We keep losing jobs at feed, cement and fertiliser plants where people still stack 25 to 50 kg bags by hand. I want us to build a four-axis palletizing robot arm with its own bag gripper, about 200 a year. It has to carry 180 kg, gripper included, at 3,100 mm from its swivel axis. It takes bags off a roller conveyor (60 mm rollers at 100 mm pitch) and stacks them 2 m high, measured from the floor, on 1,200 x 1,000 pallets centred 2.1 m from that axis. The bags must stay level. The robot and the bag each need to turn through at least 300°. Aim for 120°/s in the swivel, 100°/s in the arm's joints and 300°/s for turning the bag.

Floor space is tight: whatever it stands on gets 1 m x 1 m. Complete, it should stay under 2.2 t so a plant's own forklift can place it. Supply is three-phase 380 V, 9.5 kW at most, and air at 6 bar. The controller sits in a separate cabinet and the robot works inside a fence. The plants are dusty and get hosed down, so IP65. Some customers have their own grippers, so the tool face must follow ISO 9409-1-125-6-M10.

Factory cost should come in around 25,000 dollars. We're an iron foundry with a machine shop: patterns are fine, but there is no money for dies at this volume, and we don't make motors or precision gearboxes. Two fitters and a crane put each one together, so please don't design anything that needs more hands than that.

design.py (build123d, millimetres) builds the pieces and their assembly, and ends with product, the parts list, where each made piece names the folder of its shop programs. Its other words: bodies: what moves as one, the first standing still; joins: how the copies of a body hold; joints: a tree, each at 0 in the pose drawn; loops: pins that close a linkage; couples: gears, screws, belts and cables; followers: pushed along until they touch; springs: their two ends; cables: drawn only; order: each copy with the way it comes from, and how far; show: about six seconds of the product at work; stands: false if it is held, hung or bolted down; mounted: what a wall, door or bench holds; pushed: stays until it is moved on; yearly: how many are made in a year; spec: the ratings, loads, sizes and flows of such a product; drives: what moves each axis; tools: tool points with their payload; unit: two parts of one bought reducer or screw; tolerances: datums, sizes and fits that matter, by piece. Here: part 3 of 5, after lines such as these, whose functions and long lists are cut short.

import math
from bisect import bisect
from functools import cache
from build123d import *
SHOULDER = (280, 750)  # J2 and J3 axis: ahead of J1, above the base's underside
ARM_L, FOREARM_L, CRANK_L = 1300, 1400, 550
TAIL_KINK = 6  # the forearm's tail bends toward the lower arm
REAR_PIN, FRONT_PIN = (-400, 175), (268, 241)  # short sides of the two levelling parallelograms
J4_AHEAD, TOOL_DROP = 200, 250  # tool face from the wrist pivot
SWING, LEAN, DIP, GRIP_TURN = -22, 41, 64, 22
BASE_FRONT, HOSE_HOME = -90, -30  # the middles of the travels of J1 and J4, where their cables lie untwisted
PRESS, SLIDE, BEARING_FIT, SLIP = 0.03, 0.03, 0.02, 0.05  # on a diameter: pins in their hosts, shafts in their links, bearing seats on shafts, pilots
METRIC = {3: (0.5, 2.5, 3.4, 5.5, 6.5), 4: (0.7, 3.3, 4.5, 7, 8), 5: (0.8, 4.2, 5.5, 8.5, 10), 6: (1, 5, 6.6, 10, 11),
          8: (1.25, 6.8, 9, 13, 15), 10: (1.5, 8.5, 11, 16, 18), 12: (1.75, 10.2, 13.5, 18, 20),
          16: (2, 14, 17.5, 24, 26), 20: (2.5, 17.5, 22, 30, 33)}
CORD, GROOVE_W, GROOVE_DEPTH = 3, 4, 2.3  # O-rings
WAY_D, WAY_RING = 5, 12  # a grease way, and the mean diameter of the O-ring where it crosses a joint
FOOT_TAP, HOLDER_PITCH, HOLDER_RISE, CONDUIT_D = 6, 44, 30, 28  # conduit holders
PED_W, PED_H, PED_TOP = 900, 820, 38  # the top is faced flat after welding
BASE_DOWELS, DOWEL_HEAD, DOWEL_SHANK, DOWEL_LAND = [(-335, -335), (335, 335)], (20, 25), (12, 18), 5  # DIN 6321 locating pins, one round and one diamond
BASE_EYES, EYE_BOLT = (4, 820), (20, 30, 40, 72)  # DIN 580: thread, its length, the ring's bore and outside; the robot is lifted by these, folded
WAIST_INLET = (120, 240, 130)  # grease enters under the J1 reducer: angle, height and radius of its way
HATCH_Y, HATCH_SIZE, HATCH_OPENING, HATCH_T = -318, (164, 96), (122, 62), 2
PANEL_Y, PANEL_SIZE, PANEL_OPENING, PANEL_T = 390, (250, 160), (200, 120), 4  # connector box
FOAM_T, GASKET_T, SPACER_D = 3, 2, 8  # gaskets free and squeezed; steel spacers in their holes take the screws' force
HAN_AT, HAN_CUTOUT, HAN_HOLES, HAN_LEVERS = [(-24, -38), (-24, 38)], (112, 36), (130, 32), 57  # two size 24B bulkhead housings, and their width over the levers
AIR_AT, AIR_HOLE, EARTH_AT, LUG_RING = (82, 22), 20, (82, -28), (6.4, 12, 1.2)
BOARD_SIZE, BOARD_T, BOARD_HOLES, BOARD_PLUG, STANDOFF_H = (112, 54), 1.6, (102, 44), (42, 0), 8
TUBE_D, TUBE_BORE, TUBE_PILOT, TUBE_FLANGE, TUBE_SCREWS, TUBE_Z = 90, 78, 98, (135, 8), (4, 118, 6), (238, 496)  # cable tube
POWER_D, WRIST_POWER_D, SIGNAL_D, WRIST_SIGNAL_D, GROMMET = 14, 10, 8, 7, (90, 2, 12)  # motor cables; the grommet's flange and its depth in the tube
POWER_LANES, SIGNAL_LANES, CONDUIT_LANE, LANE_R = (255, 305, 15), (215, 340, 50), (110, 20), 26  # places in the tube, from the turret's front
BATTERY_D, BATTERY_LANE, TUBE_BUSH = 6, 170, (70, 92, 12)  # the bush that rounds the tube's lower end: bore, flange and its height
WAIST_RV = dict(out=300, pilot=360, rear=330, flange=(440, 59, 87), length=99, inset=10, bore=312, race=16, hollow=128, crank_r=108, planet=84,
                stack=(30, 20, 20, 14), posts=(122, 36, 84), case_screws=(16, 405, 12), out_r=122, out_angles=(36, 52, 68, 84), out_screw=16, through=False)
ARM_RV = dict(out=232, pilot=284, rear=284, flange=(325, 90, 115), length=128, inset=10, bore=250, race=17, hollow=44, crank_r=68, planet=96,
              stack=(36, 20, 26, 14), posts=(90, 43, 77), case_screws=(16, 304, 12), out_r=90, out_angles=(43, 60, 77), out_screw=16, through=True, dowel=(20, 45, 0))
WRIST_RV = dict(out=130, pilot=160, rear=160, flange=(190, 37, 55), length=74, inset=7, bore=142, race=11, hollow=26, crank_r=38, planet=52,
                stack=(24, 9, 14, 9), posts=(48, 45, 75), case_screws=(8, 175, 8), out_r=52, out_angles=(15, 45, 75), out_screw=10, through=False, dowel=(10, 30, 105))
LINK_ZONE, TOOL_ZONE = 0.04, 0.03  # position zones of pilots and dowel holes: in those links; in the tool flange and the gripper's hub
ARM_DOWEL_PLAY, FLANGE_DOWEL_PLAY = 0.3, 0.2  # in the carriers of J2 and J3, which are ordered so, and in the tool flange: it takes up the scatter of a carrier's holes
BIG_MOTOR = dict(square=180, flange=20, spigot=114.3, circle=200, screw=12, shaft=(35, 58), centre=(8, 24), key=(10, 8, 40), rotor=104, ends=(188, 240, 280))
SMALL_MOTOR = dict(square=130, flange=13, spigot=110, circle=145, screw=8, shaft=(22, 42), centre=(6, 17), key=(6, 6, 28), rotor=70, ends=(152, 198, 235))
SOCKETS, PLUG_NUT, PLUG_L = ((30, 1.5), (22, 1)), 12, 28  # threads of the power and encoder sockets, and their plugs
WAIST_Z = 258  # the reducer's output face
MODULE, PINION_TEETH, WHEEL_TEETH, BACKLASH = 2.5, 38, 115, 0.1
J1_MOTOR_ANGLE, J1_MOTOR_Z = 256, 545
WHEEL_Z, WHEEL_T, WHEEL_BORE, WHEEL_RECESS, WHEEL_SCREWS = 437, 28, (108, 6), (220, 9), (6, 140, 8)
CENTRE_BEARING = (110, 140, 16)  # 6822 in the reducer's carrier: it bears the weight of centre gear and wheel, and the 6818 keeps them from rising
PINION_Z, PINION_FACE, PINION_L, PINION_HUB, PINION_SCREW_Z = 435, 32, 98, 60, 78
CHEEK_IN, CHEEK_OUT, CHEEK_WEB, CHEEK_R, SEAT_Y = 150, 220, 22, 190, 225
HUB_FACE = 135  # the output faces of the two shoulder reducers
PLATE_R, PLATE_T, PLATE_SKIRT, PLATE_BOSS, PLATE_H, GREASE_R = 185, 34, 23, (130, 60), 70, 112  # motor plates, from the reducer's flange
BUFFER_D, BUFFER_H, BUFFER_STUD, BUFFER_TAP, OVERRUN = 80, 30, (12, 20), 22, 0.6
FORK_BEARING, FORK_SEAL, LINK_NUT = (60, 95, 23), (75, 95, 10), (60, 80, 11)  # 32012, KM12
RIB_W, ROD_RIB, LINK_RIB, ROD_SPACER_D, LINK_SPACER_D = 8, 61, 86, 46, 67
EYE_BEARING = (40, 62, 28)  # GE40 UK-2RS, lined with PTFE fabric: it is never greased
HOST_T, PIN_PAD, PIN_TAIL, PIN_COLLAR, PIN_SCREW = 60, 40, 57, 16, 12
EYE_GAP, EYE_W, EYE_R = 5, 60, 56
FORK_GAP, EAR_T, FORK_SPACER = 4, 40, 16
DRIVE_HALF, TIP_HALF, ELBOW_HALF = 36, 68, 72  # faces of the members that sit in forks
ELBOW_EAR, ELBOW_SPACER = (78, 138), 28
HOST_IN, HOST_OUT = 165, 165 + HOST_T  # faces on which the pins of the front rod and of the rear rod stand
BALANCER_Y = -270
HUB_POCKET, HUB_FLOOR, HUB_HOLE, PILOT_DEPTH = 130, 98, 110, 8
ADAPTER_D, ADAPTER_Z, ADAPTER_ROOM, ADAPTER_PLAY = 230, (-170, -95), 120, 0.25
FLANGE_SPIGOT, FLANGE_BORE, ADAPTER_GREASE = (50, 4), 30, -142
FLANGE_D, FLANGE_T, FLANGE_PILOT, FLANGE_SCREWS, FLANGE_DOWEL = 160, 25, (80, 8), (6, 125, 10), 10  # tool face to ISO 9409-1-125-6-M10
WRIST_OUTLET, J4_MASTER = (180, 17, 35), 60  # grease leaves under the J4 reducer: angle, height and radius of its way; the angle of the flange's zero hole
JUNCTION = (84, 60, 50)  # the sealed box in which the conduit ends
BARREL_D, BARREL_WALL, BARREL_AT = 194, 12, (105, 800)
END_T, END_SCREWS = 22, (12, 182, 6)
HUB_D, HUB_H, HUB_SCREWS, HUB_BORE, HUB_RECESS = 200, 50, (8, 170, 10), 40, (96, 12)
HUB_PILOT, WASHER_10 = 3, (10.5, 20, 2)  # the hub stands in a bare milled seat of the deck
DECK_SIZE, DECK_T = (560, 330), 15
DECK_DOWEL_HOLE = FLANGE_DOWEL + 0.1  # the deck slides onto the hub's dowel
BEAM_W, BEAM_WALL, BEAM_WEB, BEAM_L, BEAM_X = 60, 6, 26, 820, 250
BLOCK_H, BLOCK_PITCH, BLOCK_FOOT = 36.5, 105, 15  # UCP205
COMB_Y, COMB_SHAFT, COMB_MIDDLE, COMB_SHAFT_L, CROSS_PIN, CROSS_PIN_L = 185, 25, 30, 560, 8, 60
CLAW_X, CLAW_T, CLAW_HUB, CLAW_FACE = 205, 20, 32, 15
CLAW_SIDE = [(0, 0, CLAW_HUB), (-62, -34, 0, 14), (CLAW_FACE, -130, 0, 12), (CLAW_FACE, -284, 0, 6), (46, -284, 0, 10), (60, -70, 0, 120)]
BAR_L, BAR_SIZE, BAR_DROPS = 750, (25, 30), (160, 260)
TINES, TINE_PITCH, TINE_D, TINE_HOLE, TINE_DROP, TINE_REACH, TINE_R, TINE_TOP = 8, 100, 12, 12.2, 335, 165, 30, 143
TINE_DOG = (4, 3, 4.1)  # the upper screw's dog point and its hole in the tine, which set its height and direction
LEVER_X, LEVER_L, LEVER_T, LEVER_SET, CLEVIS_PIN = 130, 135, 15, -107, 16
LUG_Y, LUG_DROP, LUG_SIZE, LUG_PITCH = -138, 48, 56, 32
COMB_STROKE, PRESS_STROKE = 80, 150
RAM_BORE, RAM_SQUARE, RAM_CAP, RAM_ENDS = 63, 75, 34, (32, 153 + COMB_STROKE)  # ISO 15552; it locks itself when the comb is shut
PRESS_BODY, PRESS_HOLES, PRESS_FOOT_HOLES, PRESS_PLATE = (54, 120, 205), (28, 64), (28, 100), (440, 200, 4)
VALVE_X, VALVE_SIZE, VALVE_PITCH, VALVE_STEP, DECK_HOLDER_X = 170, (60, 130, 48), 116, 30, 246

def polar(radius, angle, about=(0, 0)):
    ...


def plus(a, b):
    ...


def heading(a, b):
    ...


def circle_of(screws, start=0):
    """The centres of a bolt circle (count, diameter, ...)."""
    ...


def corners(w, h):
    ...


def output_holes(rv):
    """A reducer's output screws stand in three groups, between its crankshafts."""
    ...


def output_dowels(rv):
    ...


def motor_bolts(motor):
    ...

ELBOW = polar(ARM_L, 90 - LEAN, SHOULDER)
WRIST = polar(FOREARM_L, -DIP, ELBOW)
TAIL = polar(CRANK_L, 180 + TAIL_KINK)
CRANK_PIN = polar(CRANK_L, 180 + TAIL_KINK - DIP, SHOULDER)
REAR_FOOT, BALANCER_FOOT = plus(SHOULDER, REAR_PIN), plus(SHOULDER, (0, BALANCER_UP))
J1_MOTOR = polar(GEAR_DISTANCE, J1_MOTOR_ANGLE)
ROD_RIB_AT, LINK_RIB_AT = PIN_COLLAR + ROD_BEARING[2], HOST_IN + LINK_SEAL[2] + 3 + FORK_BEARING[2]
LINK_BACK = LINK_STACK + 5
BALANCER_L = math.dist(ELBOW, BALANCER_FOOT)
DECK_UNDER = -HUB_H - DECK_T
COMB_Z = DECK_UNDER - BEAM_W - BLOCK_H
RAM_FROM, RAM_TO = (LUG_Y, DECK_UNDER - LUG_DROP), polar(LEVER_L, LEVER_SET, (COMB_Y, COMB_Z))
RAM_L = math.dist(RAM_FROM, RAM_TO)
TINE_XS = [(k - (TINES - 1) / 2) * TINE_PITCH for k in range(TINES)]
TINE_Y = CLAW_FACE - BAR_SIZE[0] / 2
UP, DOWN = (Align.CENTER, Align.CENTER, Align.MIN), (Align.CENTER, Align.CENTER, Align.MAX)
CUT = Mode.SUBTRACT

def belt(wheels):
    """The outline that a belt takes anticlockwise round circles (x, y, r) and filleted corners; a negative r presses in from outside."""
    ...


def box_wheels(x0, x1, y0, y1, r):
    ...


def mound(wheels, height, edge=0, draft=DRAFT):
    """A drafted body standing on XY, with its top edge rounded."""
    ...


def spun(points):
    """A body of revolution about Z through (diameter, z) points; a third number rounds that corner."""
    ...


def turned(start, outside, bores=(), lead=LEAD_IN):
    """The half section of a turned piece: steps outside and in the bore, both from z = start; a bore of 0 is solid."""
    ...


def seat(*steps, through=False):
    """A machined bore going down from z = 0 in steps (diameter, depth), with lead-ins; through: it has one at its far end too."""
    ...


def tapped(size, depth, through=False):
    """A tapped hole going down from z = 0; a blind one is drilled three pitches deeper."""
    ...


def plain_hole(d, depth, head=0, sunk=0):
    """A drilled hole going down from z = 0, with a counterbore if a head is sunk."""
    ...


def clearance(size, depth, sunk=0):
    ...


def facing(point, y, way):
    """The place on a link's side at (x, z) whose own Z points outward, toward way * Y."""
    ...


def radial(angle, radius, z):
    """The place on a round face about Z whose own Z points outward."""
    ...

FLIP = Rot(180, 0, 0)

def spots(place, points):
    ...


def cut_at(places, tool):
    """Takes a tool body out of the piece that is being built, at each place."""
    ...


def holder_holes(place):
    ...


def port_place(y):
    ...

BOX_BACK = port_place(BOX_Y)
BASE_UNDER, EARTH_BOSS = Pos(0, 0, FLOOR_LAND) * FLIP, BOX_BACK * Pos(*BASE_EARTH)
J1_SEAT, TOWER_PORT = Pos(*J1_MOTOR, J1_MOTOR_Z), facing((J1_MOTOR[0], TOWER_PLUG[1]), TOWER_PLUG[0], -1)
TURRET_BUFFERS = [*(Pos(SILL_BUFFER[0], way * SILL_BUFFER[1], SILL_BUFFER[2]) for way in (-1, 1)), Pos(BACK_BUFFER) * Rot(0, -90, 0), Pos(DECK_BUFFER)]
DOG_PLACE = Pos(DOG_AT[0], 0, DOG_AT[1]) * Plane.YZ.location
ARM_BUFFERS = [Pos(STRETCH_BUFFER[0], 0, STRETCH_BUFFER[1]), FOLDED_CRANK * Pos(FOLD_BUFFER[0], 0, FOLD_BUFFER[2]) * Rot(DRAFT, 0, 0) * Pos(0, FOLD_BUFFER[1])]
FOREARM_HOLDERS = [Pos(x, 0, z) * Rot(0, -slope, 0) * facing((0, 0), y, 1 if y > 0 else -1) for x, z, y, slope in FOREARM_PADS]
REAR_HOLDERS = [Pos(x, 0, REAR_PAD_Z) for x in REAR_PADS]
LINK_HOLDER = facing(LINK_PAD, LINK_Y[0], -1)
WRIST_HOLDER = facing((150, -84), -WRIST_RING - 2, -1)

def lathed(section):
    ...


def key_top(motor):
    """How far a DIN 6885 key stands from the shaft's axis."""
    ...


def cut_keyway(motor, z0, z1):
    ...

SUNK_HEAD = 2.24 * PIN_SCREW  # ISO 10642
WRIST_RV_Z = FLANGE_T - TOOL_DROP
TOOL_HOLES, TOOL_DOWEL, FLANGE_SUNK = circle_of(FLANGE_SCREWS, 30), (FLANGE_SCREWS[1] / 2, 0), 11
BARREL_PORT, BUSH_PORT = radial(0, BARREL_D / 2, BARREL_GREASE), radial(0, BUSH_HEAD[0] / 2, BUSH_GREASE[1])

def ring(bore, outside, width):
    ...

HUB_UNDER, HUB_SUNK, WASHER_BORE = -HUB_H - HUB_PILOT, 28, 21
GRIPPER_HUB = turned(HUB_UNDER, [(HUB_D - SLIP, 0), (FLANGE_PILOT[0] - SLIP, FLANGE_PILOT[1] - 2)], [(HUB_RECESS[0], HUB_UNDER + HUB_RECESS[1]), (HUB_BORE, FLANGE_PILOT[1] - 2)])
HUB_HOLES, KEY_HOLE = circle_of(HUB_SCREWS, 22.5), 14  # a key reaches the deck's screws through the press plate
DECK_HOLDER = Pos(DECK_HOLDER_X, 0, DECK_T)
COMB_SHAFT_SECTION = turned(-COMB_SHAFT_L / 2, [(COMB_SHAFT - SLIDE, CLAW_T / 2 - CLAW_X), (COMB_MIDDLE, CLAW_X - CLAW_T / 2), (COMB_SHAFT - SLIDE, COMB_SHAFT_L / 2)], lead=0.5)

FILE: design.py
BEAM_CELL = ((BEAM_W - BEAM_WEB) / 2 - BEAM_WALL, BEAM_W - 2 * BEAM_WALL)  # the screws draw on the web between two cells
BEAM_CELLS = [way * (BEAM_WEB + BEAM_CELL[0]) / 2 for way in (-1, 1)]
BLOCK_YS = [way * COMB_Y + side * BLOCK_PITCH / 2 for way in (-1, 1) for side in (-1, 1)]
DECK_BOLTS = corners(2 * BEAM_X, 2 * COMB_Y - BLOCK_PITCH)
LUG_HOLES = [(way * LEVER_X, way * LUG_Y + side * LUG_PITCH / 2) for way in (1, -1) for side in (-1, 1)]
VALVE_HOLES = [(VALVE_X, side * VALVE_PITCH / 2) for side in (-1, 1)]
HOSE_SLOTS, HOSE_SLOT = [(way * 194, way * -112) for way in (1, -1)], 44
LEVER_SIDE, LEVER_BORE = [(0, 0, 32), (LEVER_L, 0, 18)], COMB_MIDDLE + SLIDE
RAM_LUG_SIDE = [(0, 0, 18), (LUG_SIZE / 2, LUG_DROP, 0, 3), (-LUG_SIZE / 2, LUG_DROP, 0, 3)]
PIN_XS = (-CLAW_X, LEVER_X, CLAW_X)
EDGE_TAP, HUB_TAP = 20, 30
CLAW_PIN, LEVER_PIN = (Pos(x, 0) * Rot(0, 90, 0) for x in (48, 36))
CLAW_TAPS = [Pos(CLAW_FACE, -drop) * Rot(0, -90, 0) for drop in BAR_DROPS]
LUG_TAPS = [facing((side * LUG_PITCH / 2, 0), LUG_DROP, 1) for side in (-1, 1)]


def make_gripper_hub():
    under = Pos(0, 0, HUB_UNDER) * FLIP
    with BuildPart() as part:
        revolve(GRIPPER_HUB, axis=Axis.Z)
        cut_at(spots(under, TOOL_HOLES), plain_hole(METRIC[FLANGE_SCREWS[2]][2], -HUB_UNDER, WASHER_BORE, HUB_SUNK))
        cut_at(spots(under, HUB_HOLES), tapped(HUB_SCREWS[2], HUB_TAP))
        cut_at(spots(Pos(), [TOOL_DOWEL]), plain_hole(FLANGE_DOWEL, -HUB_UNDER))
    return part.part


def gripper_deck_flat():
    with BuildSketch() as flat:
        RectangleRounded(*DECK_SIZE, 12)
        with Locations(HOSE_SLOTS):
            Circle(HOSE_SLOT / 2, mode=CUT)
    return flat.sketch


def make_gripper_deck():
    top = Pos(0, 0, DECK_T)
    with BuildPart() as part:
        extrude(gripper_deck_flat(), amount=DECK_T)
        cut_at([top], seat((HUB_D, HUB_PILOT)))
        cut_at(spots(top, [TOOL_DOWEL]), plain_hole(DECK_DOWEL_HOLE, DECK_T))
        cut_at(holder_holes(DECK_HOLDER), tapped(FOOT_TAP, DECK_T, True))
        cut_at(spots(top, HUB_HOLES + DECK_BOLTS), clearance(10, DECK_T))
        cut_at(spots(top, corners(*PRESS_HOLES) + LUG_HOLES), clearance(8, DECK_T))
        cut_at(spots(top, VALVE_HOLES), tapped(5, DECK_T, True))
    return part.part


def make_gripper_beam():
    with BuildPart() as part:
        with BuildSketch():
            Rectangle(BEAM_W, BEAM_W)
            with Locations([(x, 0) for x in BEAM_CELLS]):
                Rectangle(*BEAM_CELL, mode=CUT)
        extrude(amount=BEAM_L / 2, both=True)
        cut_at([facing((0, z), BEAM_W / 2, 1) for z in BLOCK_YS], clearance(10, BEAM_W))
    return part.part


def make_comb_shaft():
    with BuildPart() as part:
        revolve(COMB_SHAFT_SECTION, axis=Axis.Z)
        cut_at([radial(0, COMB_MIDDLE / 2, z) for z in PIN_XS], plain_hole(CROSS_PIN, COMB_MIDDLE))
    return part.part


def make_claw():
    with BuildPart() as part:
        extrude(belt(CLAW_SIDE), amount=CLAW_T / 2, both=True)
        cut_at([Pos(0, 0, CLAW_T / 2)], plain_hole(COMB_SHAFT, CLAW_T))
        cut_at([CLAW_PIN], plain_hole(CROSS_PIN, 2 * CLAW_PIN.position.X))
        cut_at(CLAW_TAPS, tapped(8, EDGE_TAP))
    return part.part


def make_comb_lever():
    with BuildPart() as part:
        extrude(Rot(0, 0, LEVER_SET) * belt(LEVER_SIDE), amount=LEVER_T / 2, both=True)
        cut_at([Pos(0, 0, LEVER_T / 2)], plain_hole(LEVER_BORE, LEVER_T))
        cut_at([Pos(*polar(LEVER_L, LEVER_SET), LEVER_T / 2)], plain_hole(CLEVIS_PIN, LEVER_T))
        cut_at([LEVER_PIN], plain_hole(CROSS_PIN, 2 * LEVER_PIN.position.X))
    return part.part


def make_ram_lug():
    with BuildPart() as part:
        extrude(belt(RAM_LUG_SIDE), amount=LEVER_T / 2, both=True)
        cut_at([Pos(0, 0, LEVER_T / 2)], plain_hole(CLEVIS_PIN, LEVER_T))
        cut_at(LUG_TAPS, tapped(8, EDGE_TAP - 2))
    return part.part


def make_comb_bar():
    with BuildPart() as part:
        Box(BAR_L, *BAR_SIZE)
        cut_at([Pos(x, 0, BAR_SIZE[1] / 2) for x in TINE_XS], plain_hole(TINE_HOLE, BAR_SIZE[1]))
        cut_at([facing((x, 0), BAR_SIZE[0] / 2, 1) for x in TINE_XS], tapped(6, BAR_SIZE[0] / 2 - 3, True))
        cut_at([facing((way * CLAW_X, 0), BAR_SIZE[0] / 2, 1) for way in (-1, 1)], clearance(8, BAR_SIZE[0]))
    return part.part


def make_tine():
    with BuildPart() as part:
        with BuildLine():
            FilletPolyline((0, 0, -TINE_TOP), (0, 0, -TINE_DROP), (0, -TINE_REACH, -TINE_DROP), radius=TINE_R)
        with BuildSketch(Plane.XY.offset(-TINE_TOP)):
            Circle(TINE_D / 2)
        sweep()
        chamfer(part.faces().filter_by(GeomType.PLANE).edges(), 0.5)
        cut_at([facing((0, -BAR_DROPS[0]), TINE_D / 2, 1)], plain_hole(TINE_DOG[2], TINE_D))
    return part.part


def press_plate_flat():
    with BuildSketch() as flat:
        RectangleRounded(*PRESS_PLATE[:2], 40)
        with Locations(corners(*PRESS_FOOT_HOLES)):
            Circle(METRIC[8][2] / 2, mode=CUT)
        with Locations(HUB_HOLES):
            Circle(KEY_HOLE / 2, mode=CUT)
    return flat.sketch


def make_press_plate():
    with BuildPart() as part:
        extrude(press_plate_flat(), amount=PRESS_PLATE[2])
    return part.part


# ---------------------------------------------------------------- bought parts, drawn simply to their catalogue sizes
def hexagon(across, z0, z1):
    with BuildPart() as part:
        with BuildSketch(Plane.XY.offset(z0)):
            RegularPolygon(across / 2, 6, major_radius=False)
        extrude(amount=z1 - z0)
    return part.part


def stack(start, *steps):
    """A solid of plain steps (diameter, to z)."""
    return lathed(turned(start, steps, lead=0.5))


@cache
def cap_screw(size, length):
    head = METRIC[size][3]
    with BuildPart() as part:
        add(spun([(0, -length), (size - 1, -length), (size, 0.5 - length), (size, 0), (head, 0), (head, 0.9 * size), (head - 0.2 * size, size), (0, size)]))
        add(hexagon(0.82 * size, 0.45 * size, size), mode=CUT)
    return part.part


def nut(size, across, height):
    with BuildPart() as part:
        add(hexagon(across, 0, height))
        Cylinder(size / 2, height, align=UP, mode=CUT)
    return part.part


def locking_nut(size, across, height, collar):
    with BuildPart() as part:
        add([hexagon(across, 0, height), spun([(0, height), (0.94 * across, height), (0.8 * across, collar), (0, collar)])])
        Cylinder(size / 2, collar, align=UP, mode=CUT)
    return part.part


def dowel(d, length):
    return lathed(turned(0, [(d, length)], lead=d / 10))


def coiled_pin(d, length):
    return lathed(turned(0, [(d + PRESS, length)], [(d / 2, length)], lead=d / 20))


def locating_pin(diamond=False):
    """Its shank is n6; the diamond pin's two lands lie on Y."""
    (d, height), (shank, depth), land = DOWEL_HEAD, DOWEL_SHANK, DOWEL_LAND / 2
    with BuildPart() as part:
        add(spun([(0, -depth), (shank - 2, -depth), (shank + BEARING_FIT, 1 - depth), (shank + BEARING_FIT, 0), (d - SLIDE, 0), (d - SLIDE, height - 6), (d - 3, height), (0, height)]))
        if diamond:
            with BuildSketch():
                Circle(d)
                Polygon((land, -d / 2), (0.36 * d, 0), (land, d / 2), (-land, d / 2), (-0.36 * d, 0), (-land, -d / 2), align=None, mode=CUT)
            extrude(amount=height, mode=CUT)
    return part.part

def eye_bolt():
    size, length, bore, outside = EYE_BOLT
    with BuildPart() as part:
        add(spun([(0, -length), (size, -length), (size, 0), (bore, 0), (bore, 6), (size + 4, 13), (0, 13)]))
        with Locations(Pos(0, 0, outside / 2 + 1) * Rot(90, 0, 0)):
            Torus((outside + bore) / 4, (outside - bore) / 4)
    return part.part


def sunk_screw(size, length):
    with BuildPart() as part:
        add(spun([(0, -length), (size - 1, -length), (size, 0.5 - length), (size, (size - SUNK_HEAD) / 2), (SUNK_HEAD, 0), (0, 0)]))
        add(hexagon(2 * size / 3, -0.4 * size, 0), mode=CUT)
    return part.part


def set_screw(size, length, dog=None):
    with BuildPart() as part:
        add(stack(-length, *([(dog[0], dog[1] - length)] if dog else []), (size, 0)))
        add(hexagon(size / 2, -0.4 * length, 0), mode=CUT)
    return part.part


def grease_nipple(size):
    with BuildPart() as part:
        add([stack(-8, (size, 0)), hexagon(size + 1, 0, 4), spun([(0, 4), (5, 4), (4.5, 8), (6.5, 10), (4, 13), (0, 13)])])
    return part.part


def lock_nut(size):
    with BuildPart() as part:
        add(ring(*size))
        with PolarLocations(size[1] / 2, 4):
            Box(5, 6, size[2], align=UP, mode=CUT)
    return part.part


def bearing_rings(size, cup, taper=True):
    """Inner ring with the rollers or balls, and outer ring of the width cup; on a tapered roller bearing the outer ring's broad face is at z = 0."""
    bore, outside, width = size
    small, large = ((bore + outside) / 2 + way * (outside - bore) / 8 for way in (-1, 1))
    start = 0 if taper else (width - cup) / 2

    def track(play, z0, z1):
        rib = [(large + play, z1)] if taper else [(large + play, 0.7 * width + play / 2), (small + play, 0.7 * width + play / 2), (small + play, z1)]
        return [(small + play, z0), (small + play, 0.3 * width - play / 2), (large + play, 0.3 * width - play / 2), *rib]

    return spun([(bore, 0), *track(0, 0, width), (bore, width)]), spun([(outside, start), *track(0.1, start, start + cup), (outside, start + cup)])


def lip_seal(size):
    bore, outside, width = size
    return spun([(bore, 0), (outside, 0), (outside, width), (outside - 3, width), (outside - 3, 2), (bore + 4, 2), (bore + 4, width - 1), (bore, width - 1)])


def o_ring(mean):
    with BuildPart() as part:
        Torus(mean / 2, CORD / 2)
    return part.part


def parallel_key(motor):
    """It lies on the rotor's +X side, in the motor's coordinates."""
    width, height, length = motor["key"]
    with BuildPart() as part:
        with BuildSketch(Plane.YZ.offset(key_top(motor) - height)):
            with Locations((0, 6 + length / 2 - motor["shaft"][1])):
                SlotOverall(length, width, rotation=90)
        extrude(amount=height)
    return part.part


def motor_sockets(motor):
    """The mouths of the power-and-brake socket and of the encoder socket."""
    side = -motor["square"] / 2 - 24
    return facing((-0.16 * motor["square"], motor["ends"][0] + 22), side, -1), facing((0.16 * motor["square"], motor["ends"][2] - 20), side, -1)


def motor_plug(k):
    """A keyed plug with its coupling nut and cord grip; the socket's mouth is z = 0."""
    d = SOCKETS[k][0]
    return lathed(turned(-PLUG_NUT, [(d + 6, 4), (d - 2, PLUG_L - 8), (d - 7, PLUG_L)], [(d, 0), (0, PLUG_L)], 0.5))


def servo_motor(motor):
    """Frame, stator, rotor, bearing, brake, encoder and cover. The flange's face is z = 0 and the shaft points to -Z."""
    square, flange, rotor_d = motor["square"], motor["flange"], motor["rotor"]
    (shaft, reach), (stator_end, brake_end, end) = motor["shaft"], motor["ends"]
    room, bolts, bearing_d = round(0.85 * square), motor_bolts(motor), 2 * shaft + 2
    with BuildSketch() as section:
        RectangleRounded(square - 4, square - 4, square / 7)
        with Locations(bolts):
            Circle(METRIC[motor["screw"]][3] / 2 + 6.5, mode=CUT)

    def socket(k):
        return motor_sockets(motor)[k] * stack(-28, (SOCKETS[k][0] + 6, -18), (SOCKETS[k][0], 0))

    with BuildPart() as frame:
        with BuildSketch():
            RectangleRounded(square, square, square / 10)
        extrude(amount=flange)
        Cylinder(motor["spigot"] / 2 - 0.01, 3.2, align=DOWN)
        extrude(Pos(0, 0, flange) * section.sketch, amount=brake_end - flange)
        add(socket(0))
        cut_at(spots(Pos(0, 0, flange), bolts), clearance(motor["screw"], flange))
        add(spun([(0, -4), (shaft + 1, -4), (shaft + 1, 4), (bearing_d, 4), (bearing_d, flange + 4), (room, flange + 4), (room, stator_end - 18), (bearing_d, stator_end - 18),
                  (bearing_d, stator_end - 3), (shaft + 4, stator_end - 3), (shaft + 4, stator_end), (room, stator_end), (room, brake_end - 4), (14, brake_end - 4), (14, brake_end), (0, brake_end)]), mode=CUT)
    iron = (flange + 26, stator_end - 40)
    stator = spun([(rotor_d + 8, iron[0] - 18, 5), (room - 8, iron[0] - 18, 5), (room - 8, iron[0]), (room, iron[0]), (room, iron[1]), (room - 8, iron[1]), (room - 8, iron[1] + 18, 5),
                   (rotor_d + 8, iron[1] + 18, 5), (rotor_d + 8, iron[1]), (rotor_d + 1.2, iron[1]), (rotor_d + 1.2, iron[0]), (rotor_d + 8, iron[0])])
    with BuildPart() as rotor:
        add(stack(-reach, (shaft, 19.3), (shaft + 8, iron[0]), (rotor_d, iron[1]), (shaft + 8, stator_end - 18.3), (shaft, brake_end - 8), (9, end - 14)))
        add(parallel_key(motor), mode=CUT)
        cut_at([Pos(0, 0, -reach) * FLIP], plain_hole(*motor["centre"]))
    brake = spun([(shaft + 0.6, stator_end), (room - 12, stator_end), (room - 12, stator_end + 22), (room - 40, stator_end + 22), (room - 40, stator_end + 27),
                  (room - 12, stator_end + 27), (room - 12, brake_end - 10), (shaft + 0.6, brake_end - 10)])
    with BuildPart() as cover:
        extrude(Pos(0, 0, brake_end) * section.sketch, amount=end - brake_end)
        add(socket(1))
        add([place * cap_screw(round(square / 36), 2) for place in spots(Pos(0, 0, end), corners(0.6 * square, 0.6 * square))])
        with Locations((0, 0, brake_end)):
            Cylinder(room / 2 - 6, end - brake_end - 5, align=UP, mode=CUT)
    return frame.part, stator, rotor.part, ring(shaft + 0.2, bearing_d, 15), brake, ring(9.4, 58, 24), cover.part


def reducer_levels(rv):
    """Where the two discs, the holding flange and the spur gears begin."""
    flange, disc, hold, _ = rv["stack"]
    return flange + 1, flange + disc + 2, flange + 2 * disc + 3, flange + 2 * disc + hold + 5


def pilot_ring(rv):
    """Height and mean diameter of the O-ring in the case's rear pilot."""
    return (rv["flange"][2] + rv["length"]) / 2, rv["rear"] - 2


def cycloidal_reducer(rv):
    """Pin-ring case, carrier, main bearing, disc and crankshaft. The output face is z = 0; teeth and pins are not drawn."""
    (flange, disc, hold, gear), (disc_z, _, hold_z, gear_z) = rv["stack"], reducer_levels(rv)
    (flange_d, f0, f1), bore, hub = rv["flange"], rv["bore"], rv["bore"] - 2 * rv["race"]
    cranks, crank_d, size = circle_of((3, 2 * rv["crank_r"])), round(0.4 * rv["planet"]), rv["out_screw"]

    def posts(width):
        radius, start, end = rv["posts"]
        with BuildSketch() as sketch:
            for k in range(3):
                SlotArc(Edge.make_circle(radius, start_angle=120 * k + start, end_angle=120 * k + end), width)
        return sketch.sketch

    with BuildPart() as case:
        pilot, rear = rv["pilot"] - SLIP, rv["rear"] - SLIP
        revolve(turned(rv["inset"], [(pilot, f0), (flange_d, f1), (rear, rv["length"])], [(bore, flange), (bore - 6, hold_z), (bore, rv["length"])], 0.5), axis=Axis.Z)
        cut_at(spots(Pos(0, 0, f1), circle_of(rv["case_screws"])), clearance(rv["case_screws"][2], f1 - f0))
        cut_at([Pos(0, 0, pilot_ring(rv)[0] - GROOVE_W / 2)], ring(rv["rear"] - 2 * GROOVE_DEPTH, rv["rear"] + 2, GROOVE_W))
    with BuildPart() as carrier:
        add([stack(0, (rv["out"] - SLIP, rv["inset"] + 3), (hub, flange)), stack(hold_z, (hub, hold_z + hold))])
        extrude(Pos(0, 0, flange) * posts(1.7 * size), amount=hold_z - flange, dir=(0, 0, 1))
        cut_at(spots(Pos(0, 0, hold_z + hold), cranks), plain_hole(crank_d - 6, hold_z + hold - flange + 8))
        cut_at([Pos(0, 0, hold_z + hold)], plain_hole(rv["hollow"], hold_z + hold - (0 if rv is WAIST_RV else flange - 8)))
        if rv["through"]:
            cut_at(spots(Pos(0, 0, hold_z + hold), output_holes(rv)), clearance(size, hold_z + hold))
        else:
            cut_at(spots(FLIP, output_holes(rv)), plain_hole(size, output_depth(rv)))
        if rv is WAIST_RV:
            cut_at([Pos(0, 0, hold_z + hold)], plain_hole(*CENTRE_BEARING[1:]))
            cut_at([Pos(*polar(WAIST_INLET[2], WAIST_INLET[0])) * FLIP], plain_hole(WAY_D, flange))
        else:
            cut_at(spots(FLIP, output_dowels(rv)), plain_hole(rv["dowel"][0] + (ARM_DOWEL_PLAY if rv is ARM_RV else 0), rv["dowel"][1] / 2))
        if rv is WRIST_RV:
            cut_at([FLIP], plain_hole(FLANGE_SPIGOT[0], FLANGE_SPIGOT[1] + 1))
            cut_at([Pos(*polar(WRIST_OUTLET[2], WRIST_OUTLET[0])) * FLIP], plain_hole(WAY_D, flange))
    with BuildPart() as cycloid:
        add(ring(rv["hollow"] + 4, bore - 8, disc))
        extrude(posts(1.7 * size + 4), amount=disc, dir=(0, 0, 1), mode=CUT)
        cut_at(spots(Pos(0, 0, disc), cranks), plain_hole(crank_d, disc))
    crankshaft = stack(flange - 8, (crank_d - 6, disc_z), (crank_d, hold_z - 1), (crank_d - 6, gear_z), (rv["planet"], gear_z + gear))
    return case.part, carrier.part, ring(hub + 0.4, bore, main_bearing_width(rv)), cycloid.part, crankshaft


def output_depth(rv):
    return rv["stack"][0] - 2


def main_bearing_width(rv):
    return min(rv["stack"][0] - rv["inset"] - 3.3, rv["stack"][2])


def sun_diameter(rv):
    return 2 * rv["crank_r"] - rv["planet"] - 2


def input_gear(rv, motor, motor_z):
    """The reducer's input gear, bored and keywayed for the motor whose flange stands at motor_z."""
    gear_z, (shaft, reach) = reducer_levels(rv)[3], motor["shaft"]
    with BuildPart() as part:
        add(stack(gear_z, (sun_diameter(rv), gear_z + rv["stack"][3] + 2), (shaft + 18, motor_z - 6)))
        cut_at([Pos(0, 0, motor_z - 6)], plain_hole(shaft, reach - 6))
        cut_at([Pos(0, 0, gear_z) * FLIP], clearance(motor["centre"][0], motor_z - gear_z - 10))
        cut_keyway(motor, motor_z - reach, motor_z)
    return part.part


CENTRE_TOP, CENTRE_SEAT = WHEEL_Z - WAIST_Z, reducer_levels(WAIST_RV)[2] + WAIST_RV["stack"][2] - CENTRE_BEARING[2]


def centre_gear():
    """The hollow input gear of the waist reducer: its shoulder stands on the bearing in the carrier, and its flange takes the wheel."""
    gear_z, top = reducer_levels(WAIST_RV)[3], CENTRE_TOP + WHEEL_BORE[1] - 1
    with BuildPart() as part:
        revolve(turned(CENTRE_SEAT, [(CENTRE_BEARING[0], CENTRE_SEAT + CENTRE_BEARING[2]), (CENTRE_BEARING[0] + 8, gear_z), (sun_diameter(WAIST_RV), gear_z + 16), (112, CENTRE_TOP - 16),
                                     (160, CENTRE_TOP), (WHEEL_BORE[0] - 0.02, top)], [(TUBE_D + 6, top)], 0.5), axis=Axis.Z)
        cut_at(spots(Pos(0, 0, CENTRE_TOP), circle_of(WHEEL_SCREWS)), plain_hole(WHEEL_SCREWS[2], 16))
    return part.part


TUBE_LANES = [*((POWER_D, LANE_R, a) for a in POWER_LANES), *((SIGNAL_D, LANE_R, a) for a in SIGNAL_LANES), (CONDUIT_D, CONDUIT_LANE[1], CONDUIT_LANE[0])]
BOX_LANES = [(d, radius, -angle) for d, radius, angle in (*TUBE_LANES, (BATTERY_D, LANE_R, BATTERY_LANE))]


def cable_grommet(lanes):
    flange, thickness, depth = GROMMET
    with BuildPart() as part:
        add(stack(-depth, (TUBE_BORE + 1, 0), (flange, thickness)))
        for d, radius, angle in lanes:
            cut_at([Pos(*polar(radius, angle), thickness)], plain_hole(d, thickness + depth))
    return part.part


def tube_bush():
    bore, flange, height = TUBE_BUSH
    return spun([(bore, height), (bore, -height, 7), (flange, -height, 3), (flange, 0), (TUBE_BORE, 0), (TUBE_BORE, height)])


def buffer():
    return spun([(0, -BUFFER_STUD[1]), (BUFFER_STUD[0], -BUFFER_STUD[1]), (BUFFER_STUD[0], 0), (BUFFER_D, 0), (BUFFER_D - 4, BUFFER_H, 8), (0, BUFFER_H)])


HOLDER_FOOT = 6


def conduit_holder():
    with BuildPart() as part:
        with BuildSketch():
            RectangleRounded(HOLDER_PITCH + 20, 24, 5)
        extrude(amount=HOLDER_FOOT)
        with BuildSketch(Plane.YZ):
            add(belt([(0, HOLDER_RISE, CONDUIT_D / 2 + 6), (-11, 0, 0, 1), (11, 0, 0, 1)]))
            with Locations((0, HOLDER_RISE)):
                Circle(CONDUIT_D / 2, mode=CUT)
        extrude(amount=13, both=True)
        cut_at(holder_holes(Pos(0, 0, HOLDER_FOOT)), clearance(FOOT_TAP, HOLDER_FOOT))
    return part.part


def gland(d):
    """A fitting that grips and seals a cable or conduit; its mouth is z = 0."""
    return stack(-26, (d + 4, -12), (d + 8, 0))


JUNCTION_INLET = Pos(-JUNCTION[0] / 2 - 24, 0, HOLDER_RISE) * Rot(0, -90, 0)
JUNCTION_OUTLET = Pos(JUNCTION[0] / 2, JUNCTION[1] / 2, 0) * radial(45, 6, HOLDER_RISE)
JUNCTION_GLANDS = [facing((x, HOLDER_RISE), JUNCTION[1] / 2 + 24, 1) for x in (-26, -2)]


def junction_box():
    """It is screwed down through two wells, outside its sealed room."""
    (length, width, height), wells = JUNCTION, holder_holes(Pos(0, 0, JUNCTION[2]))
    with BuildPart() as part:
        add(mound(box_wheels(-length / 2, length / 2, -width / 2, width / 2, 6), height, 2, 0))
        add([place * gland(d) for place, d in zip((JUNCTION_INLET, JUNCTION_OUTLET, *JUNCTION_GLANDS), (CONDUIT_D, CONDUIT_D, WRIST_POWER_D, SIGNAL_D))])
        cut_at(wells, clearance(FOOT_TAP, height, height - HOLDER_FOOT))
    return part.part


HAN_FLANGE = 4


def bulkhead_connector():
    with BuildPart() as part:
        Box(HAN_HOLES[0] + 10, HAN_HOLES[1] + 11, HAN_FLANGE, align=UP)
        with BuildSketch():
            RectangleRounded(HAN_CUTOUT[0] + 6, HAN_CUTOUT[1] + 7, 5)
        extrude(amount=29)
        with BuildSketch(Plane.XY.offset(14)):
            RectangleRounded(HAN_HOLES[0] + 26, HAN_LEVERS, 4)
            Rectangle(HAN_HOLES[0] + 14, HAN_CUTOUT[1] + 7, mode=CUT)
            Rectangle(HAN_CUTOUT[0] / 2, HAN_LEVERS, mode=CUT)
        extrude(amount=12)
        Box(HAN_CUTOUT[0] - 6, HAN_CUTOUT[1] - 3, 22, align=DOWN)
        with Locations((0, 0, 14)):
            Box(HAN_CUTOUT[0] - 2, HAN_CUTOUT[1], 15, align=UP, mode=CUT)
            with GridLocations(15, 14, 7, 2):
                Cylinder(2, 11, align=UP)
        cut_at(spots(Pos(0, 0, HAN_FLANGE), corners(*HAN_HOLES)), clearance(4, HAN_FLANGE))
    return part.part


def air_bulkhead():
    with BuildPart() as part:
        add([stack(-22, (AIR_HOLE, 0)), hexagon(24, 0, 8), stack(8, (18, 22))])
        cut_at([Pos(0, 0, 22)], plain_hole(10, 44))
    return part.part


COLLAR_SCREW = facing((0, 17), -COMB_SHAFT / 2 - 6, -1)


def pillow_block():
    """Housing and inner ring; the shaft runs along Z and the foot is at +Y."""
    with BuildPart() as housing:
        extrude(belt([(0, 0, 34), (36, BLOCK_H - 2, 0, 1), (-36, BLOCK_H - 2, 0, 1)]), amount=13, both=True)
        with Locations((0, BLOCK_H - BLOCK_FOOT / 2)):
            Box(BLOCK_PITCH + 35, BLOCK_FOOT, 38)
        Cylinder(17.3, 40, mode=CUT)
        cut_at([facing((side * BLOCK_PITCH / 2, 0), BLOCK_H, 1) for side in (-1, 1)], clearance(10, BLOCK_FOOT))
    with BuildPart() as inner:
        revolve(turned(-14, [(34, 21)], [(COMB_SHAFT, 21)], 0.5), axis=Axis.Z)
        cut_at([COLLAR_SCREW], plain_hole(6, 8))
    return housing.part, inner.part


CLEVIS_W = 32


def comb_ram():
    """Barrel and rod of an ISO 15552 cylinder with a clevis at each end and a lock in its rear cap; its rear pin lies on X, and Z runs along it."""
    start, end = RAM_ENDS

    def clevis(at, way, length):
        with BuildPart() as fork:
            extrude(Plane.YZ * belt([(0, at, 16), (way * 16, at + way * length, 0, 1), (-way * 16, at + way * length, 0, 1)]), amount=CLEVIS_W / 2, both=True)
            with Locations((0, 0, at)):
                Box(LEVER_T + 1, 40, 2 * (length - 10), mode=CUT)
            cut_at([Pos(CLEVIS_W / 2, 0, at) * Rot(0, 90, 0)], plain_hole(CLEVIS_PIN, CLEVIS_W))
        return fork.part

    with BuildPart() as barrel:
        add(clevis(0, 1, 36))
        for z0, z1, across in ((start, start + RAM_CAP, RAM_SQUARE), (start + RAM_CAP, end - RAM_CAP, RAM_SQUARE - 5), (end - RAM_CAP, end, RAM_SQUARE)):
            with BuildSketch(Plane.XY.offset(z0)):
                RectangleRounded(across, across, 9)
            extrude(amount=z1 - z0)
        add([stack(end, (45, end + 27)), radial(180, RAM_SQUARE / 2, start + RAM_CAP / 2) * stack(-1, (28, 20))])
        add(spun([(0, 78), (RAM_BORE, 78), (RAM_BORE, 108 + COMB_STROKE), (20.2, 108 + COMB_STROKE), (20.2, end + 28), (0, end + 28)]), mode=CUT)
    with BuildPart() as rod:
        add([stack(78, (RAM_BORE - 0.2, 108), (20, RAM_L - 68)), clevis(RAM_L, -1, 70)])
    return barrel.part, rod.part


def shoulder_screw():
    with BuildPart() as part:
        add(stack(-CLEVIS_W - 18.2, (12, -CLEVIS_W - 0.2), (CLEVIS_PIN - SLIP, 0), (24, 11)))
        add(hexagon(8, 5, 11), mode=CUT)
    return part.part


PRESS_FOOT = (-PRESS_BODY[2] - 17, -PRESS_BODY[2] - 3)


def press_ram():
    """Body and slide of a guided cylinder that hangs under z = 0."""
    rods = [(0, -43), (0, 0), (0, 43)]
    with BuildPart() as body:
        with BuildSketch():
            RectangleRounded(*PRESS_BODY[:2], 5)
        extrude(amount=-PRESS_BODY[2])
        cut_at(spots(Pos(0, 0, -PRESS_BODY[2]) * FLIP, rods), plain_hole(16.2, PRESS_BODY[2] - 24))
        add(Pos(0, 0, -24) * stack(-PRESS_STROKE - 20, (40, 0)), mode=CUT)
        cut_at(spots(Pos(), corners(*PRESS_HOLES)), plain_hole(8, 20))
    with BuildPart() as slide:
        with BuildSketch(Plane.XY.offset(PRESS_FOOT[0])):
            RectangleRounded(PRESS_BODY[0] - 6, PRESS_BODY[1], 4)
            with Locations(corners(*PRESS_FOOT_HOLES)):
                Circle(4, mode=CUT)
        extrude(amount=PRESS_FOOT[1] - PRESS_FOOT[0])
        add([place * stack(PRESS_FOOT[1] - 1, (16, -26)) for place in spots(Pos(), rods)] + [stack(-44, (39.8, -24))])
    return body.part, slide.part


VALVE_FOOT, VALVE_INLET = 20, radial(0, VALVE_SIZE[0] / 2 + 14, HOLDER_RISE)


def valve_island():
    with BuildPart() as part:
        Box(*VALVE_SIZE[:2], VALVE_FOOT, align=UP)
        with Locations([(0, k * VALVE_STEP, VALVE_FOOT) for k in (-1, 0, 1)]):
            Box(VALVE_SIZE[0] - 4, 26, VALVE_SIZE[2] - VALVE_FOOT, align=UP)
        add(VALVE_INLET * gland(CONDUIT_D))
        cut_at(spots(Pos(-VALVE_X, 0, VALVE_FOOT), VALVE_HOLES), clearance(5, VALVE_FOOT))
    return part.part


def deck_grommet():
    return lathed(turned(-DECK_T - 1, [(HOSE_SLOT + 0.6, 0), (HOSE_SLOT + 8, 2)], [(HOSE_SLOT - 8, 2)]))


def beam_plug():
    with BuildPart() as part:
        Box(BEAM_W, BEAM_W, 4, align=UP)
        chamfer(part.faces().sort_by(Axis.Z)[-1].edges(), 2)
        with Locations([(x, 0) for x in BEAM_CELLS]):
            Box(*BEAM_CELL, 16, align=DOWN)
    return part.part


# ---------------------------------------------------------------- where the links stand
BASE = Pos(0, 0, PED_H)
TURRET = BASE * Rot(0, 0, SWING)


def link_at(point, angle, y=0):
    return TURRET * Pos(point[0], y, point[1]) * Rot(0, -angle, 0)


ROD_OUT = EYE_GAP + EYE_W / 2
ARM, CRANK = link_at(SHOULDER, 90 - LEAN), link_at(SHOULDER, 180 + TAIL_KINK - DIP)
DRIVE_ROD, FOREARM = link_at(CRANK_PIN, 90 - LEAN), link_at(ELBOW, -DIP)
LINK, HAND = link_at(ELBOW, 0), link_at(WRIST, 0)
REAR_ROD, FRONT_ROD = link_at(REAR_FOOT, 90 - LEAN, HOST_OUT + ROD_OUT), link_at(plus(ELBOW, FRONT_PIN), -DIP, HOST_IN - ROD_OUT)
BALANCER = link_at(ELBOW, heading(ELBOW, BALANCER_FOOT) - 90, BALANCER_Y)
BALANCER_END = BALANCER * Pos(0, 0, BALANCER_L)
J4 = HAND * Pos(J4_AHEAD, 0)
TOOL = J4 * Pos(0, 0, -TOOL_DROP) * Rot(0, 0, GRIP_TURN)
SIDEWAYS = Plane.YZ.location  # a gripper plate's X, Y and Z lie along Y, Z and X
HALVES = [TOOL, TOOL * Rot(0, 0, 180)]
COMBS = [half * Pos(0, COMB_Y, COMB_Z) for half in HALVES]
RAMS = [half * Pos(LEVER_X, *RAM_FROM) * Rot(heading(RAM_FROM, RAM_TO) - 90, 0, 0) for half in HALVES]
QUARTERS = [Rot(0, 0, 90 * k) for k in range(4)]
HATCH, PANEL = BASE * port_place(HATCH_Y), BASE * port_place(PANEL_Y)
UNDER, PANEL_BACK = BASE * BASE_UNDER, PANEL * Pos(0, 0, GASKET_T)
EARTHS = [PANEL_BACK * Pos(*EARTH_AT) * FLIP, BASE * EARTH_BOSS]
BOARD = HATCH * Pos(0, 0, GASKET_T + HATCH_T - STANDOFF_H) * FLIP
BOX_MOUTH, STOP_DOG = BASE * BOX_BACK * FLIP * Rot(0, 0, BASE_FRONT - 90), TURRET * DOG_PLACE
BUFFERS = [*(TURRET * place for place in TURRET_BUFFERS), *(ARM * place for place in ARM_BUFFERS)]

# Drives: J2 is on the balancer's side, J3 on the other.
WAIST_CASE, WAIST_OUT = TURRET * Pos(0, 0, WAIST_Z), BASE * Pos(0, 0, WAIST_Z)
WHEEL = TURRET * Pos(0, 0, WHEEL_Z) * Rot(0, 0, J1_MOTOR_ANGLE)
MESH = Rot(0, 0, J1_MOTOR_ANGLE + 180 + 180 / PINION_TEETH)
PINION = TURRET * Pos(*J1_MOTOR, PINION_Z) * MESH
ARM_CASES = [TURRET * facing(SHOULDER, -HUB_FACE, -1), TURRET * facing(SHOULDER, HUB_FACE, 1) * Rot(0, 0, 180)]
ARM_OUTS = [ARM * facing((0, 0), -HUB_FACE, -1), CRANK * facing((0, 0), HUB_FACE, 1)]
PLATES = [case * Pos(0, 0, ARM_RV["flange"][2]) for case in ARM_CASES]
BIG_MOTORS = [TURRET * J1_SEAT, *(plate * Pos(0, 0, PLATE_H) for plate in PLATES)]
BIG_ROTORS = [BIG_MOTORS[0] * MESH, *BIG_MOTORS[1:]]
WRIST_CASE, WRIST_OUT, SMALL = J4 * Pos(0, 0, WRIST_RV_Z), TOOL * Pos(0, 0, FLANGE_T), J4 * Pos(0, 0, ADAPTER_Z[1])
MOTORS = [*((place, BIG_MOTOR) for place in BIG_MOTORS), (SMALL, SMALL_MOTOR)]
PLUGS = [[place * motor_sockets(motor)[k] for place, motor in MOTORS] for k in range(2)]

# Pivots. Levelling pins: rear rod's foot and head, front rod's head and foot. Fork ears, two each: crank, tail, wrist.
ROD_PIVOTS = [TURRET * facing(REAR_FOOT, HOST_OUT, 1), LINK * facing(REAR_PIN, HOST_OUT, 1), LINK * facing(FRONT_PIN, HOST_IN, -1), HAND * facing(FRONT_PIN, HOST_IN, -1)]
ROD_EYES = [rod * facing((x, 0), way * EYE_W / 2, way) for rod, length, way in ((REAR_ROD, ARM_L, 1), (FRONT_ROD, FOREARM_L, -1)) for x in (0, length)]
BACK_TO_BACK = (FLIP, Pos(0, 0, RIB_W))
ROD_RIBS = [pivot * Pos(0, 0, ROD_RIB_AT) for pivot in ROD_PIVOTS]
ROD_RACES = [place * way for place in ROD_RIBS for way in BACK_TO_BACK]

FORK_EARS = [fork * facing(at, way * half, way) for fork, at, half in ((CRANK, (CRANK_L, 0), DRIVE_HALF), (FOREARM, TAIL, DRIVE_HALF), (HAND, (0, 0), TIP_HALF)) for way in (-1, 1)]
ELBOW_EARS = [ARM * facing((ARM_L, 0), 0, way) for way in (-1, 1)]
LINK_AXIS = LINK * facing((0, 0), 0, 1)
FORK_SHIMS = [ear * Pos(0, 0, FORK_SPACER + FORK_BEARING[2]) for ear in FORK_EARS]
FORK_RACES = [*(place * FLIP for place in FORK_SHIMS), *(LINK_AXIS * Pos(0, 0, LINK_RIB_AT) * way for way in BACK_TO_BACK)]
FORK_CAPS = [*(ear * Pos(0, 0, FORK_GAP + EAR_T) for ear in FORK_EARS), LINK_AXIS * Pos(0, 0, LINK_BACK)]
ELBOW_CAPS = [ear * Pos(0, 0, ELBOW_EAR[1]) for ear in ELBOW_EARS]
LOWER_PIN = TURRET * facing(BALANCER_FOOT, -SEAT_Y, -1)
EYE_RACES = [place * facing((0, 0), EYE_BEARING[2] / 2, -1) for place in (BALANCER, BALANCER_END)]
WASHERS = [*(pin * Pos(0, 0, -HOST_T) * FLIP for pin in (*ROD_PIVOTS, LOWER_PIN)), *(race * Pos(0, 0, EYE_BEARING[2]) for race in EYE_RACES)]
HOLDERS = [*(REAR_ROD * place for place in REAR_HOLDERS), LINK * LINK_HOLDER, *(FOREARM * place for place in FOREARM_HOLDERS), TOOL * Pos(0, 0, DECK_UNDER) * DECK_HOLDER]
JUNCTION_AT, VALVES = HAND * WRIST_HOLDER, TOOL * Pos(VALVE_X, 0, -HUB_H)
CLEVISES = [ram * Pos(CLEVIS_W / 2, 0, z) * Rot(0, 90, 0) for ram in RAMS for z in (0, RAM_L)]
BLOCKS = [comb * Pos(way * BEAM_X, 0) * SIDEWAYS for comb in COMBS for way in (-1, 1)]
TINE_TOPS = [comb * Pos(x, TINE_Y) for comb in COMBS for x in TINE_XS]
PRESS_RAM = TOOL * Pos(0, 0, DECK_UNDER)
BARREL_END = BALANCER * Pos(0, 0, BARREL_AT[1] + END_T)
BALANCER_PORTS = [BALANCER * BARREL_PORT, BARREL_END * BUSH_PORT]
HUB_SEATS = spots(TOOL * Pos(0, 0, HUB_UNDER + HUB_SUNK) * FLIP, TOOL_HOLES) + spots(PRESS_RAM * FLIP, HUB_HOLES)


def lifted(places, z):
    return [place * Pos(0, 0, z) for place in places]


def around(places, points, z=0):
    return [spot for place in lifted(places, z) for spot in spots(place, points)]


def cranks_of(out, rv):
    return spots(out, circle_of((3, 2 * rv["crank_r"])))


def discs_of(out, rv):
    return [out * Pos(0, 0, z) for z in reducer_levels(rv)[:2]]


def races_of(case, rv):
    return [case * Pos(0, 0, z) for z in (rv["stack"][0] - main_bearing_width(rv), reducer_levels(rv)[2])]


def motor_bearings(place, motor):
    return [place * Pos(0, 0, z) for z in (4, motor["ends"][0] - 18)]


# ---------------------------------------------------------------- the words in which the product is described
def at(place, *point):
    return [round(v, 4) for v in (place * Pos(*(point or (0, 0, 0)))).position]


def toward(place, *vector):
    return [round(v, 6) for v in (place * Pos(*(vector or (0, 0, 1)))).position - place.position]


def n(piece, first=1, last=None):
    """The names of a piece's copies."""
    return [f"{piece}-{k}" for k in range(first, (last or first) + 1)]


def nth(piece, k, each=1):
    """The copies of the k-th set (from 0), where a set has so many."""
    return n(piece, k * each + 1, (k + 1) * each)


def ones(*pieces):
    return [f"{piece}-1" for piece in pieces]


def put(copies, place=BASE, way=(0, 0, 1), travel=120):
    return {"put": copies, "from": toward(place, *way), "travel": travel}


def put_by(copies, place, *moves):
    return {"put": copies, "path": [toward(place, *move) for move in moves]}


def group(name, first, *steps):
    return {"group": name, "steps": [{"put": first}, *steps]}


def made(piece, material, finish, **more):
    return {piece: {"folder": piece.lower().replace(" ", "_"), "material": material, "finish": finish, **more}}


def bought(piece, name, finish=None, grams=None, material=None, **more):
    return {piece: {"bought": name, **{k: v for k, v in (("finish", finish), ("grams", grams), ("material", material)) if v}, **more}}


def screw(piece, size, length):
    return bought(piece, f"ISO4762 M{size}x{length}", "blackened steel")


def thread(male, d, start, end, pitch=None):
    return {"male": male, "d": d, "pitch": pitch or METRIC[d][0], "from": list(start), "to": list(end)}


def tapped_holes(points, d, z0, z1):
    return [thread(False, d, (x, y, z0), (x, y, z1)) for x, y in points]


def bearing(piece, name, grams):
    return bought(f"{piece} inner", name, "steel", 0.45 * grams) | bought(f"{piece} outer", name, "steel", 0.55 * grams)


MOTOR_PARTS = ("frame", "stator", "rotor", "bearing", "brake", "encoder", "cover")
REDUCER_PARTS = ("case", "carrier", "bearing", "disc", "crankshaft", "input gear")


def unit(prefix, parts, name, finishes, grams):
    return {k: v for part, finish, g in zip(parts, finishes, grams) for k, v in bought(f"{prefix} {part}", name, finish, g).items()}


def motor_fixed(prefix, k=0):
    return [c for part in MOTOR_PARTS if part != "rotor" for c in nth(f"{prefix} {part}", k, 2 if part == "bearing" else 1)]


def reducer_case(prefix, k=0):
    return nth(f"{prefix} case", k) + nth(f"{prefix} bearing", k, 2)


def reducer_output(prefix, k=0):
    return nth(f"{prefix} carrier", k) + nth(f"{prefix} disc", k, 2) + nth(f"{prefix} crankshaft", k, 3)


def reducer_whole(prefix, k=0):
    return reducer_case(prefix, k) + reducer_output(prefix, k)


def pin_side(k):
    """What stands with the host of the k-th levelling pin."""
    return nth("Rod pin", k) + nth("End washer", k) + nth("Pin screw", k) + nth("Rod bearing inner", k, 2) + nth("Rod spacer", k) + nth("Rod nut", k)


def eye_side(k):
    return nth("Rod bearing outer", k, 2) + nth("Rod seal", k) + nth("Rod cap", k) + nth("Rod cap screw", k, 6)


def shaft_side(k):
    """What stands with the shaft of the k-th fork."""
    return nth("Fork sleeve", k) + nth("Fork bearing inner", k, 2) + nth("Shaft plate", k) + nth("Shaft screw", k)


def fork_side(k):
    return nth("Fork bearing outer", k, 2) + nth("Fork shim", k, 2) + nth("Fork seal", k, 2) + nth("Fork cap", k, 2) + nth("Fork cap screw", k, 12)


def rings(kind, k):
    return nth(f"{kind} bearing inner", k) + nth(f"{kind} bearing outer", k)


def plugs(k):
    return nth("Power plug", k) + nth("Encoder plug", k)


def holder(k):
    return nth("Conduit holder", k) + nth("Holder screw", k, 2)


def comb(k):
    return [c for piece, each in (("Comb shaft", 1), ("Claw", 2), ("Comb lever", 1), ("Cross pin", 3), ("Comb bar", 2), ("Bar screw", 4), ("Tine", TINES),
                                  ("Tine dog screw", TINES), ("Tine screw", TINES), ("Pillow block inner", 2), ("Collar screw", 2)) for c in nth(piece, k, each)]


def hinge(name, on, moves, place, axis=(0, 1, 0), span=None, zero=0, **more):
    return {"name": name, "type": "hinge", "on": on, "moves": moves, "at": at(place), "axis": toward(place, *axis), **({"range": [v - zero for v in span]} if span else {}), **more}


def loop(first, second, place, axis=(0, 1, 0)):
    return {"between": [first, second], "at": at(place), "axis": toward(place, *axis)}


def dowel_zones(zone, face, pilots, holes):
    """Pilots and dowel holes that keep to a position zone, each by a place on it. The face is datum A, the first pilot B and the first hole C."""
    return {"datums": [at(place) for place in (face, pilots[0], holes[0])],
            "features": [*({"at": at(place), "position": zone} for place in pilots), *({"at": at(place), "size": "H7", "position": zone} for place in holes)]}


def link_zones(way):
    face = facing((0, 0), way * HUB_FACE, way)
    return dowel_zones(LINK_ZONE, face * Pos(0, ARM_RV["out_r"]), [face * Pos(ARM_RV["out"] / 2, 0, PILOT_DEPTH / 2)], around([face], output_dowels(ARM_RV), -PILOT_DEPTH))


INWARD, AHEAD, ACROSS = (0, 0, -1), (1, 0, 0), (0, 1, 0)


def fork_steps(k, shaft, travel):
    """The k-th fork's shaft goes in from the near side, up to its collar; then each ear is filled from outside, and the far one's plate draws the shaft tight.
    Both caps go on last, so that an anvil backs the shaft's other end while each bearing is pressed on."""
    near, far = 2 * k, 2 * k + 1
    return [put(shaft, FORK_EARS[near], travel=travel), *(put(copies, FORK_EARS[near]) for copies in (nth("Fork seal", near), rings("Fork", near))),
            *(put(copies, FORK_EARS[far]) for copies in (nth("Fork sleeve", k), nth("Fork seal", far), rings("Fork", far), nth("Shaft plate", k), nth("Shaft screw", k))),
            *(put(copies, FORK_EARS[j]) for j in (near, far) for copies in (nth("Fork shim", j), nth("Fork cap", j), nth("Fork cap screw", j, 6)))]


def elbow_steps(k, *first):
    ear, cap = ELBOW_EARS[k], f"elbow cap {k + 1}"
    return [*(put(copies, ear, travel=220) for copies in (*first, nth("Elbow seal", k), rings("Elbow", k), nth("Elbow shim", k))),
            group(cap, nth("Elbow cap", k), put(n(("Shaft seal", "Sleeve seal")[k]), ear)), put([f"@{cap}"], ear, travel=180), put(nth("Elbow cap screw", k, 6), ear)]


def pin_steps(k):
    return [put(nth("Rod pin", k), ROD_PIVOTS[k]), put(nth("End washer", k), WASHERS[k]), put(nth("Pin screw", k), WASHERS[k])]


def rod_steps(name, piece, eyes, *extra):
    """A levelling rod gets its bearings from both sides on the bench, slides onto both pins at once, and is closed."""
    bench = [put(copies, ROD_EYES[k], (0, 0, way)) for k in eyes for copies, way in ((rings("Rod", 2 * k), -1), (nth("Rod seal", k), -1), (nth("Rod spacer", k), 1), (rings("Rod", 2 * k + 1), 1))]
    return [group(name, n(piece), *bench, *extra), put([f"@{name}"], ROD_EYES[eyes[0]], travel=70),
            *(put(copies, ROD_EYES[k], travel=40) for k in eyes for copies in (nth("Rod nut", k), nth("Rod cap", k), nth("Rod cap screw", k, 6)))]


def holder_steps(k):
    return [put(nth("Conduit holder", k), HOLDERS[k], travel=40), put(nth("Holder screw", k, 2), HOLDERS[k], travel=40)]


def shoulder_steps(k):
    """The dowels are pressed into the link through the cheek's bore, against an anvil in the hub's pocket; the reducer's carrier then slides onto them."""
    case, motor = ARM_CASES[k], f"J{k + 2} motor"
    return [put(nth("Arm dowel", k, 3), case), put(reducer_whole("Arm reducer", k), case, travel=200),
            put(nth("Arm output screw", k, 9), case, travel=160), put(nth("Arm case O-ring", k), case),
            put(nth("Motor plate", k), case), put(nth("Arm case screw", k, 16), case), put(nth("Plate nipple", k) + nth("Plate plug", k, 3), case), put(nth("Motor O-ring", k + 1), case),
            group(motor, motor_fixed("Arm motor", k + 1) + nth("Arm motor rotor", k + 1), put(nth("Arm motor key", k + 1), case, AHEAD, 30),
                  put(nth("Arm reducer input gear", k), case, INWARD), put(nth("Arm gear screw", k), case, INWARD)),
            put([f"@{motor}"], case), put(nth("Motor screw", k + 1, 4), case, travel=300), put(plugs(k + 1), PLUGS[0][k + 1], travel=30)]


def comb_steps(k):
    place, tines = COMBS[k], f"tines {k + 1}"
    return [group(tines, nth("Comb bar", 2 * k + 1), put(nth("Tine", k, TINES), place, INWARD, 160), put(nth("Comb bar", 2 * k), place),
                  put(nth("Tine dog screw", k, TINES) + nth("Tine screw", k, TINES), place, ACROSS)),
            group(f"comb {k + 1}", nth("Comb shaft", k), put(nth("Comb lever", k), place, AHEAD, 200), *(put(nth("Claw", 2 * k + j), place, (way, 0, 0)) for j, way in enumerate((-1, 1))),
                  put(nth("Cross pin", k, 3), place, ACROSS), put_by([f"@{tines}"], place, (0, -3, 0), (0, 0, -200)), put(nth("Bar screw", k, 4), place, (0, -1, 0)),
                  *(put(nth("Pillow block housing", 2 * k + j) + nth("Pillow block inner", 2 * k + j), place, (way, 0, 0)) for j, way in enumerate((-1, 1))),
                  put(nth("Collar screw", k, 2), place, INWARD, 40))]


def clevis_steps(end):
    """The pins at the rear (0) or the front (1) of both comb rams."""
    return [put(nth(piece, 2 * k + end), place, (way, 0, 0), 560) for k, place in enumerate(RAMS) for piece, way in (("Clevis screw", 1), ("Clevis nut", -1))]


def cable(d, *through, finish="black rubber"):
    """Each point: body, the place that it is measured from, where, and the way that the cable runs there."""
    return {"d": d, "finish": finish, "through": [[body, at(place, *point), toward(place, *Vector(way).normalized())] for body, place, point, way in through]}


def panel_end(point, way=INWARD):
    """Where a lead leaves the back of a connector."""
    return "base", PANEL_BACK, (*point, PANEL_T - 22), way


def plug_end(body, socket, k):
    return body, PLUGS[socket][k], (0, 0, PLUG_L), INWARD
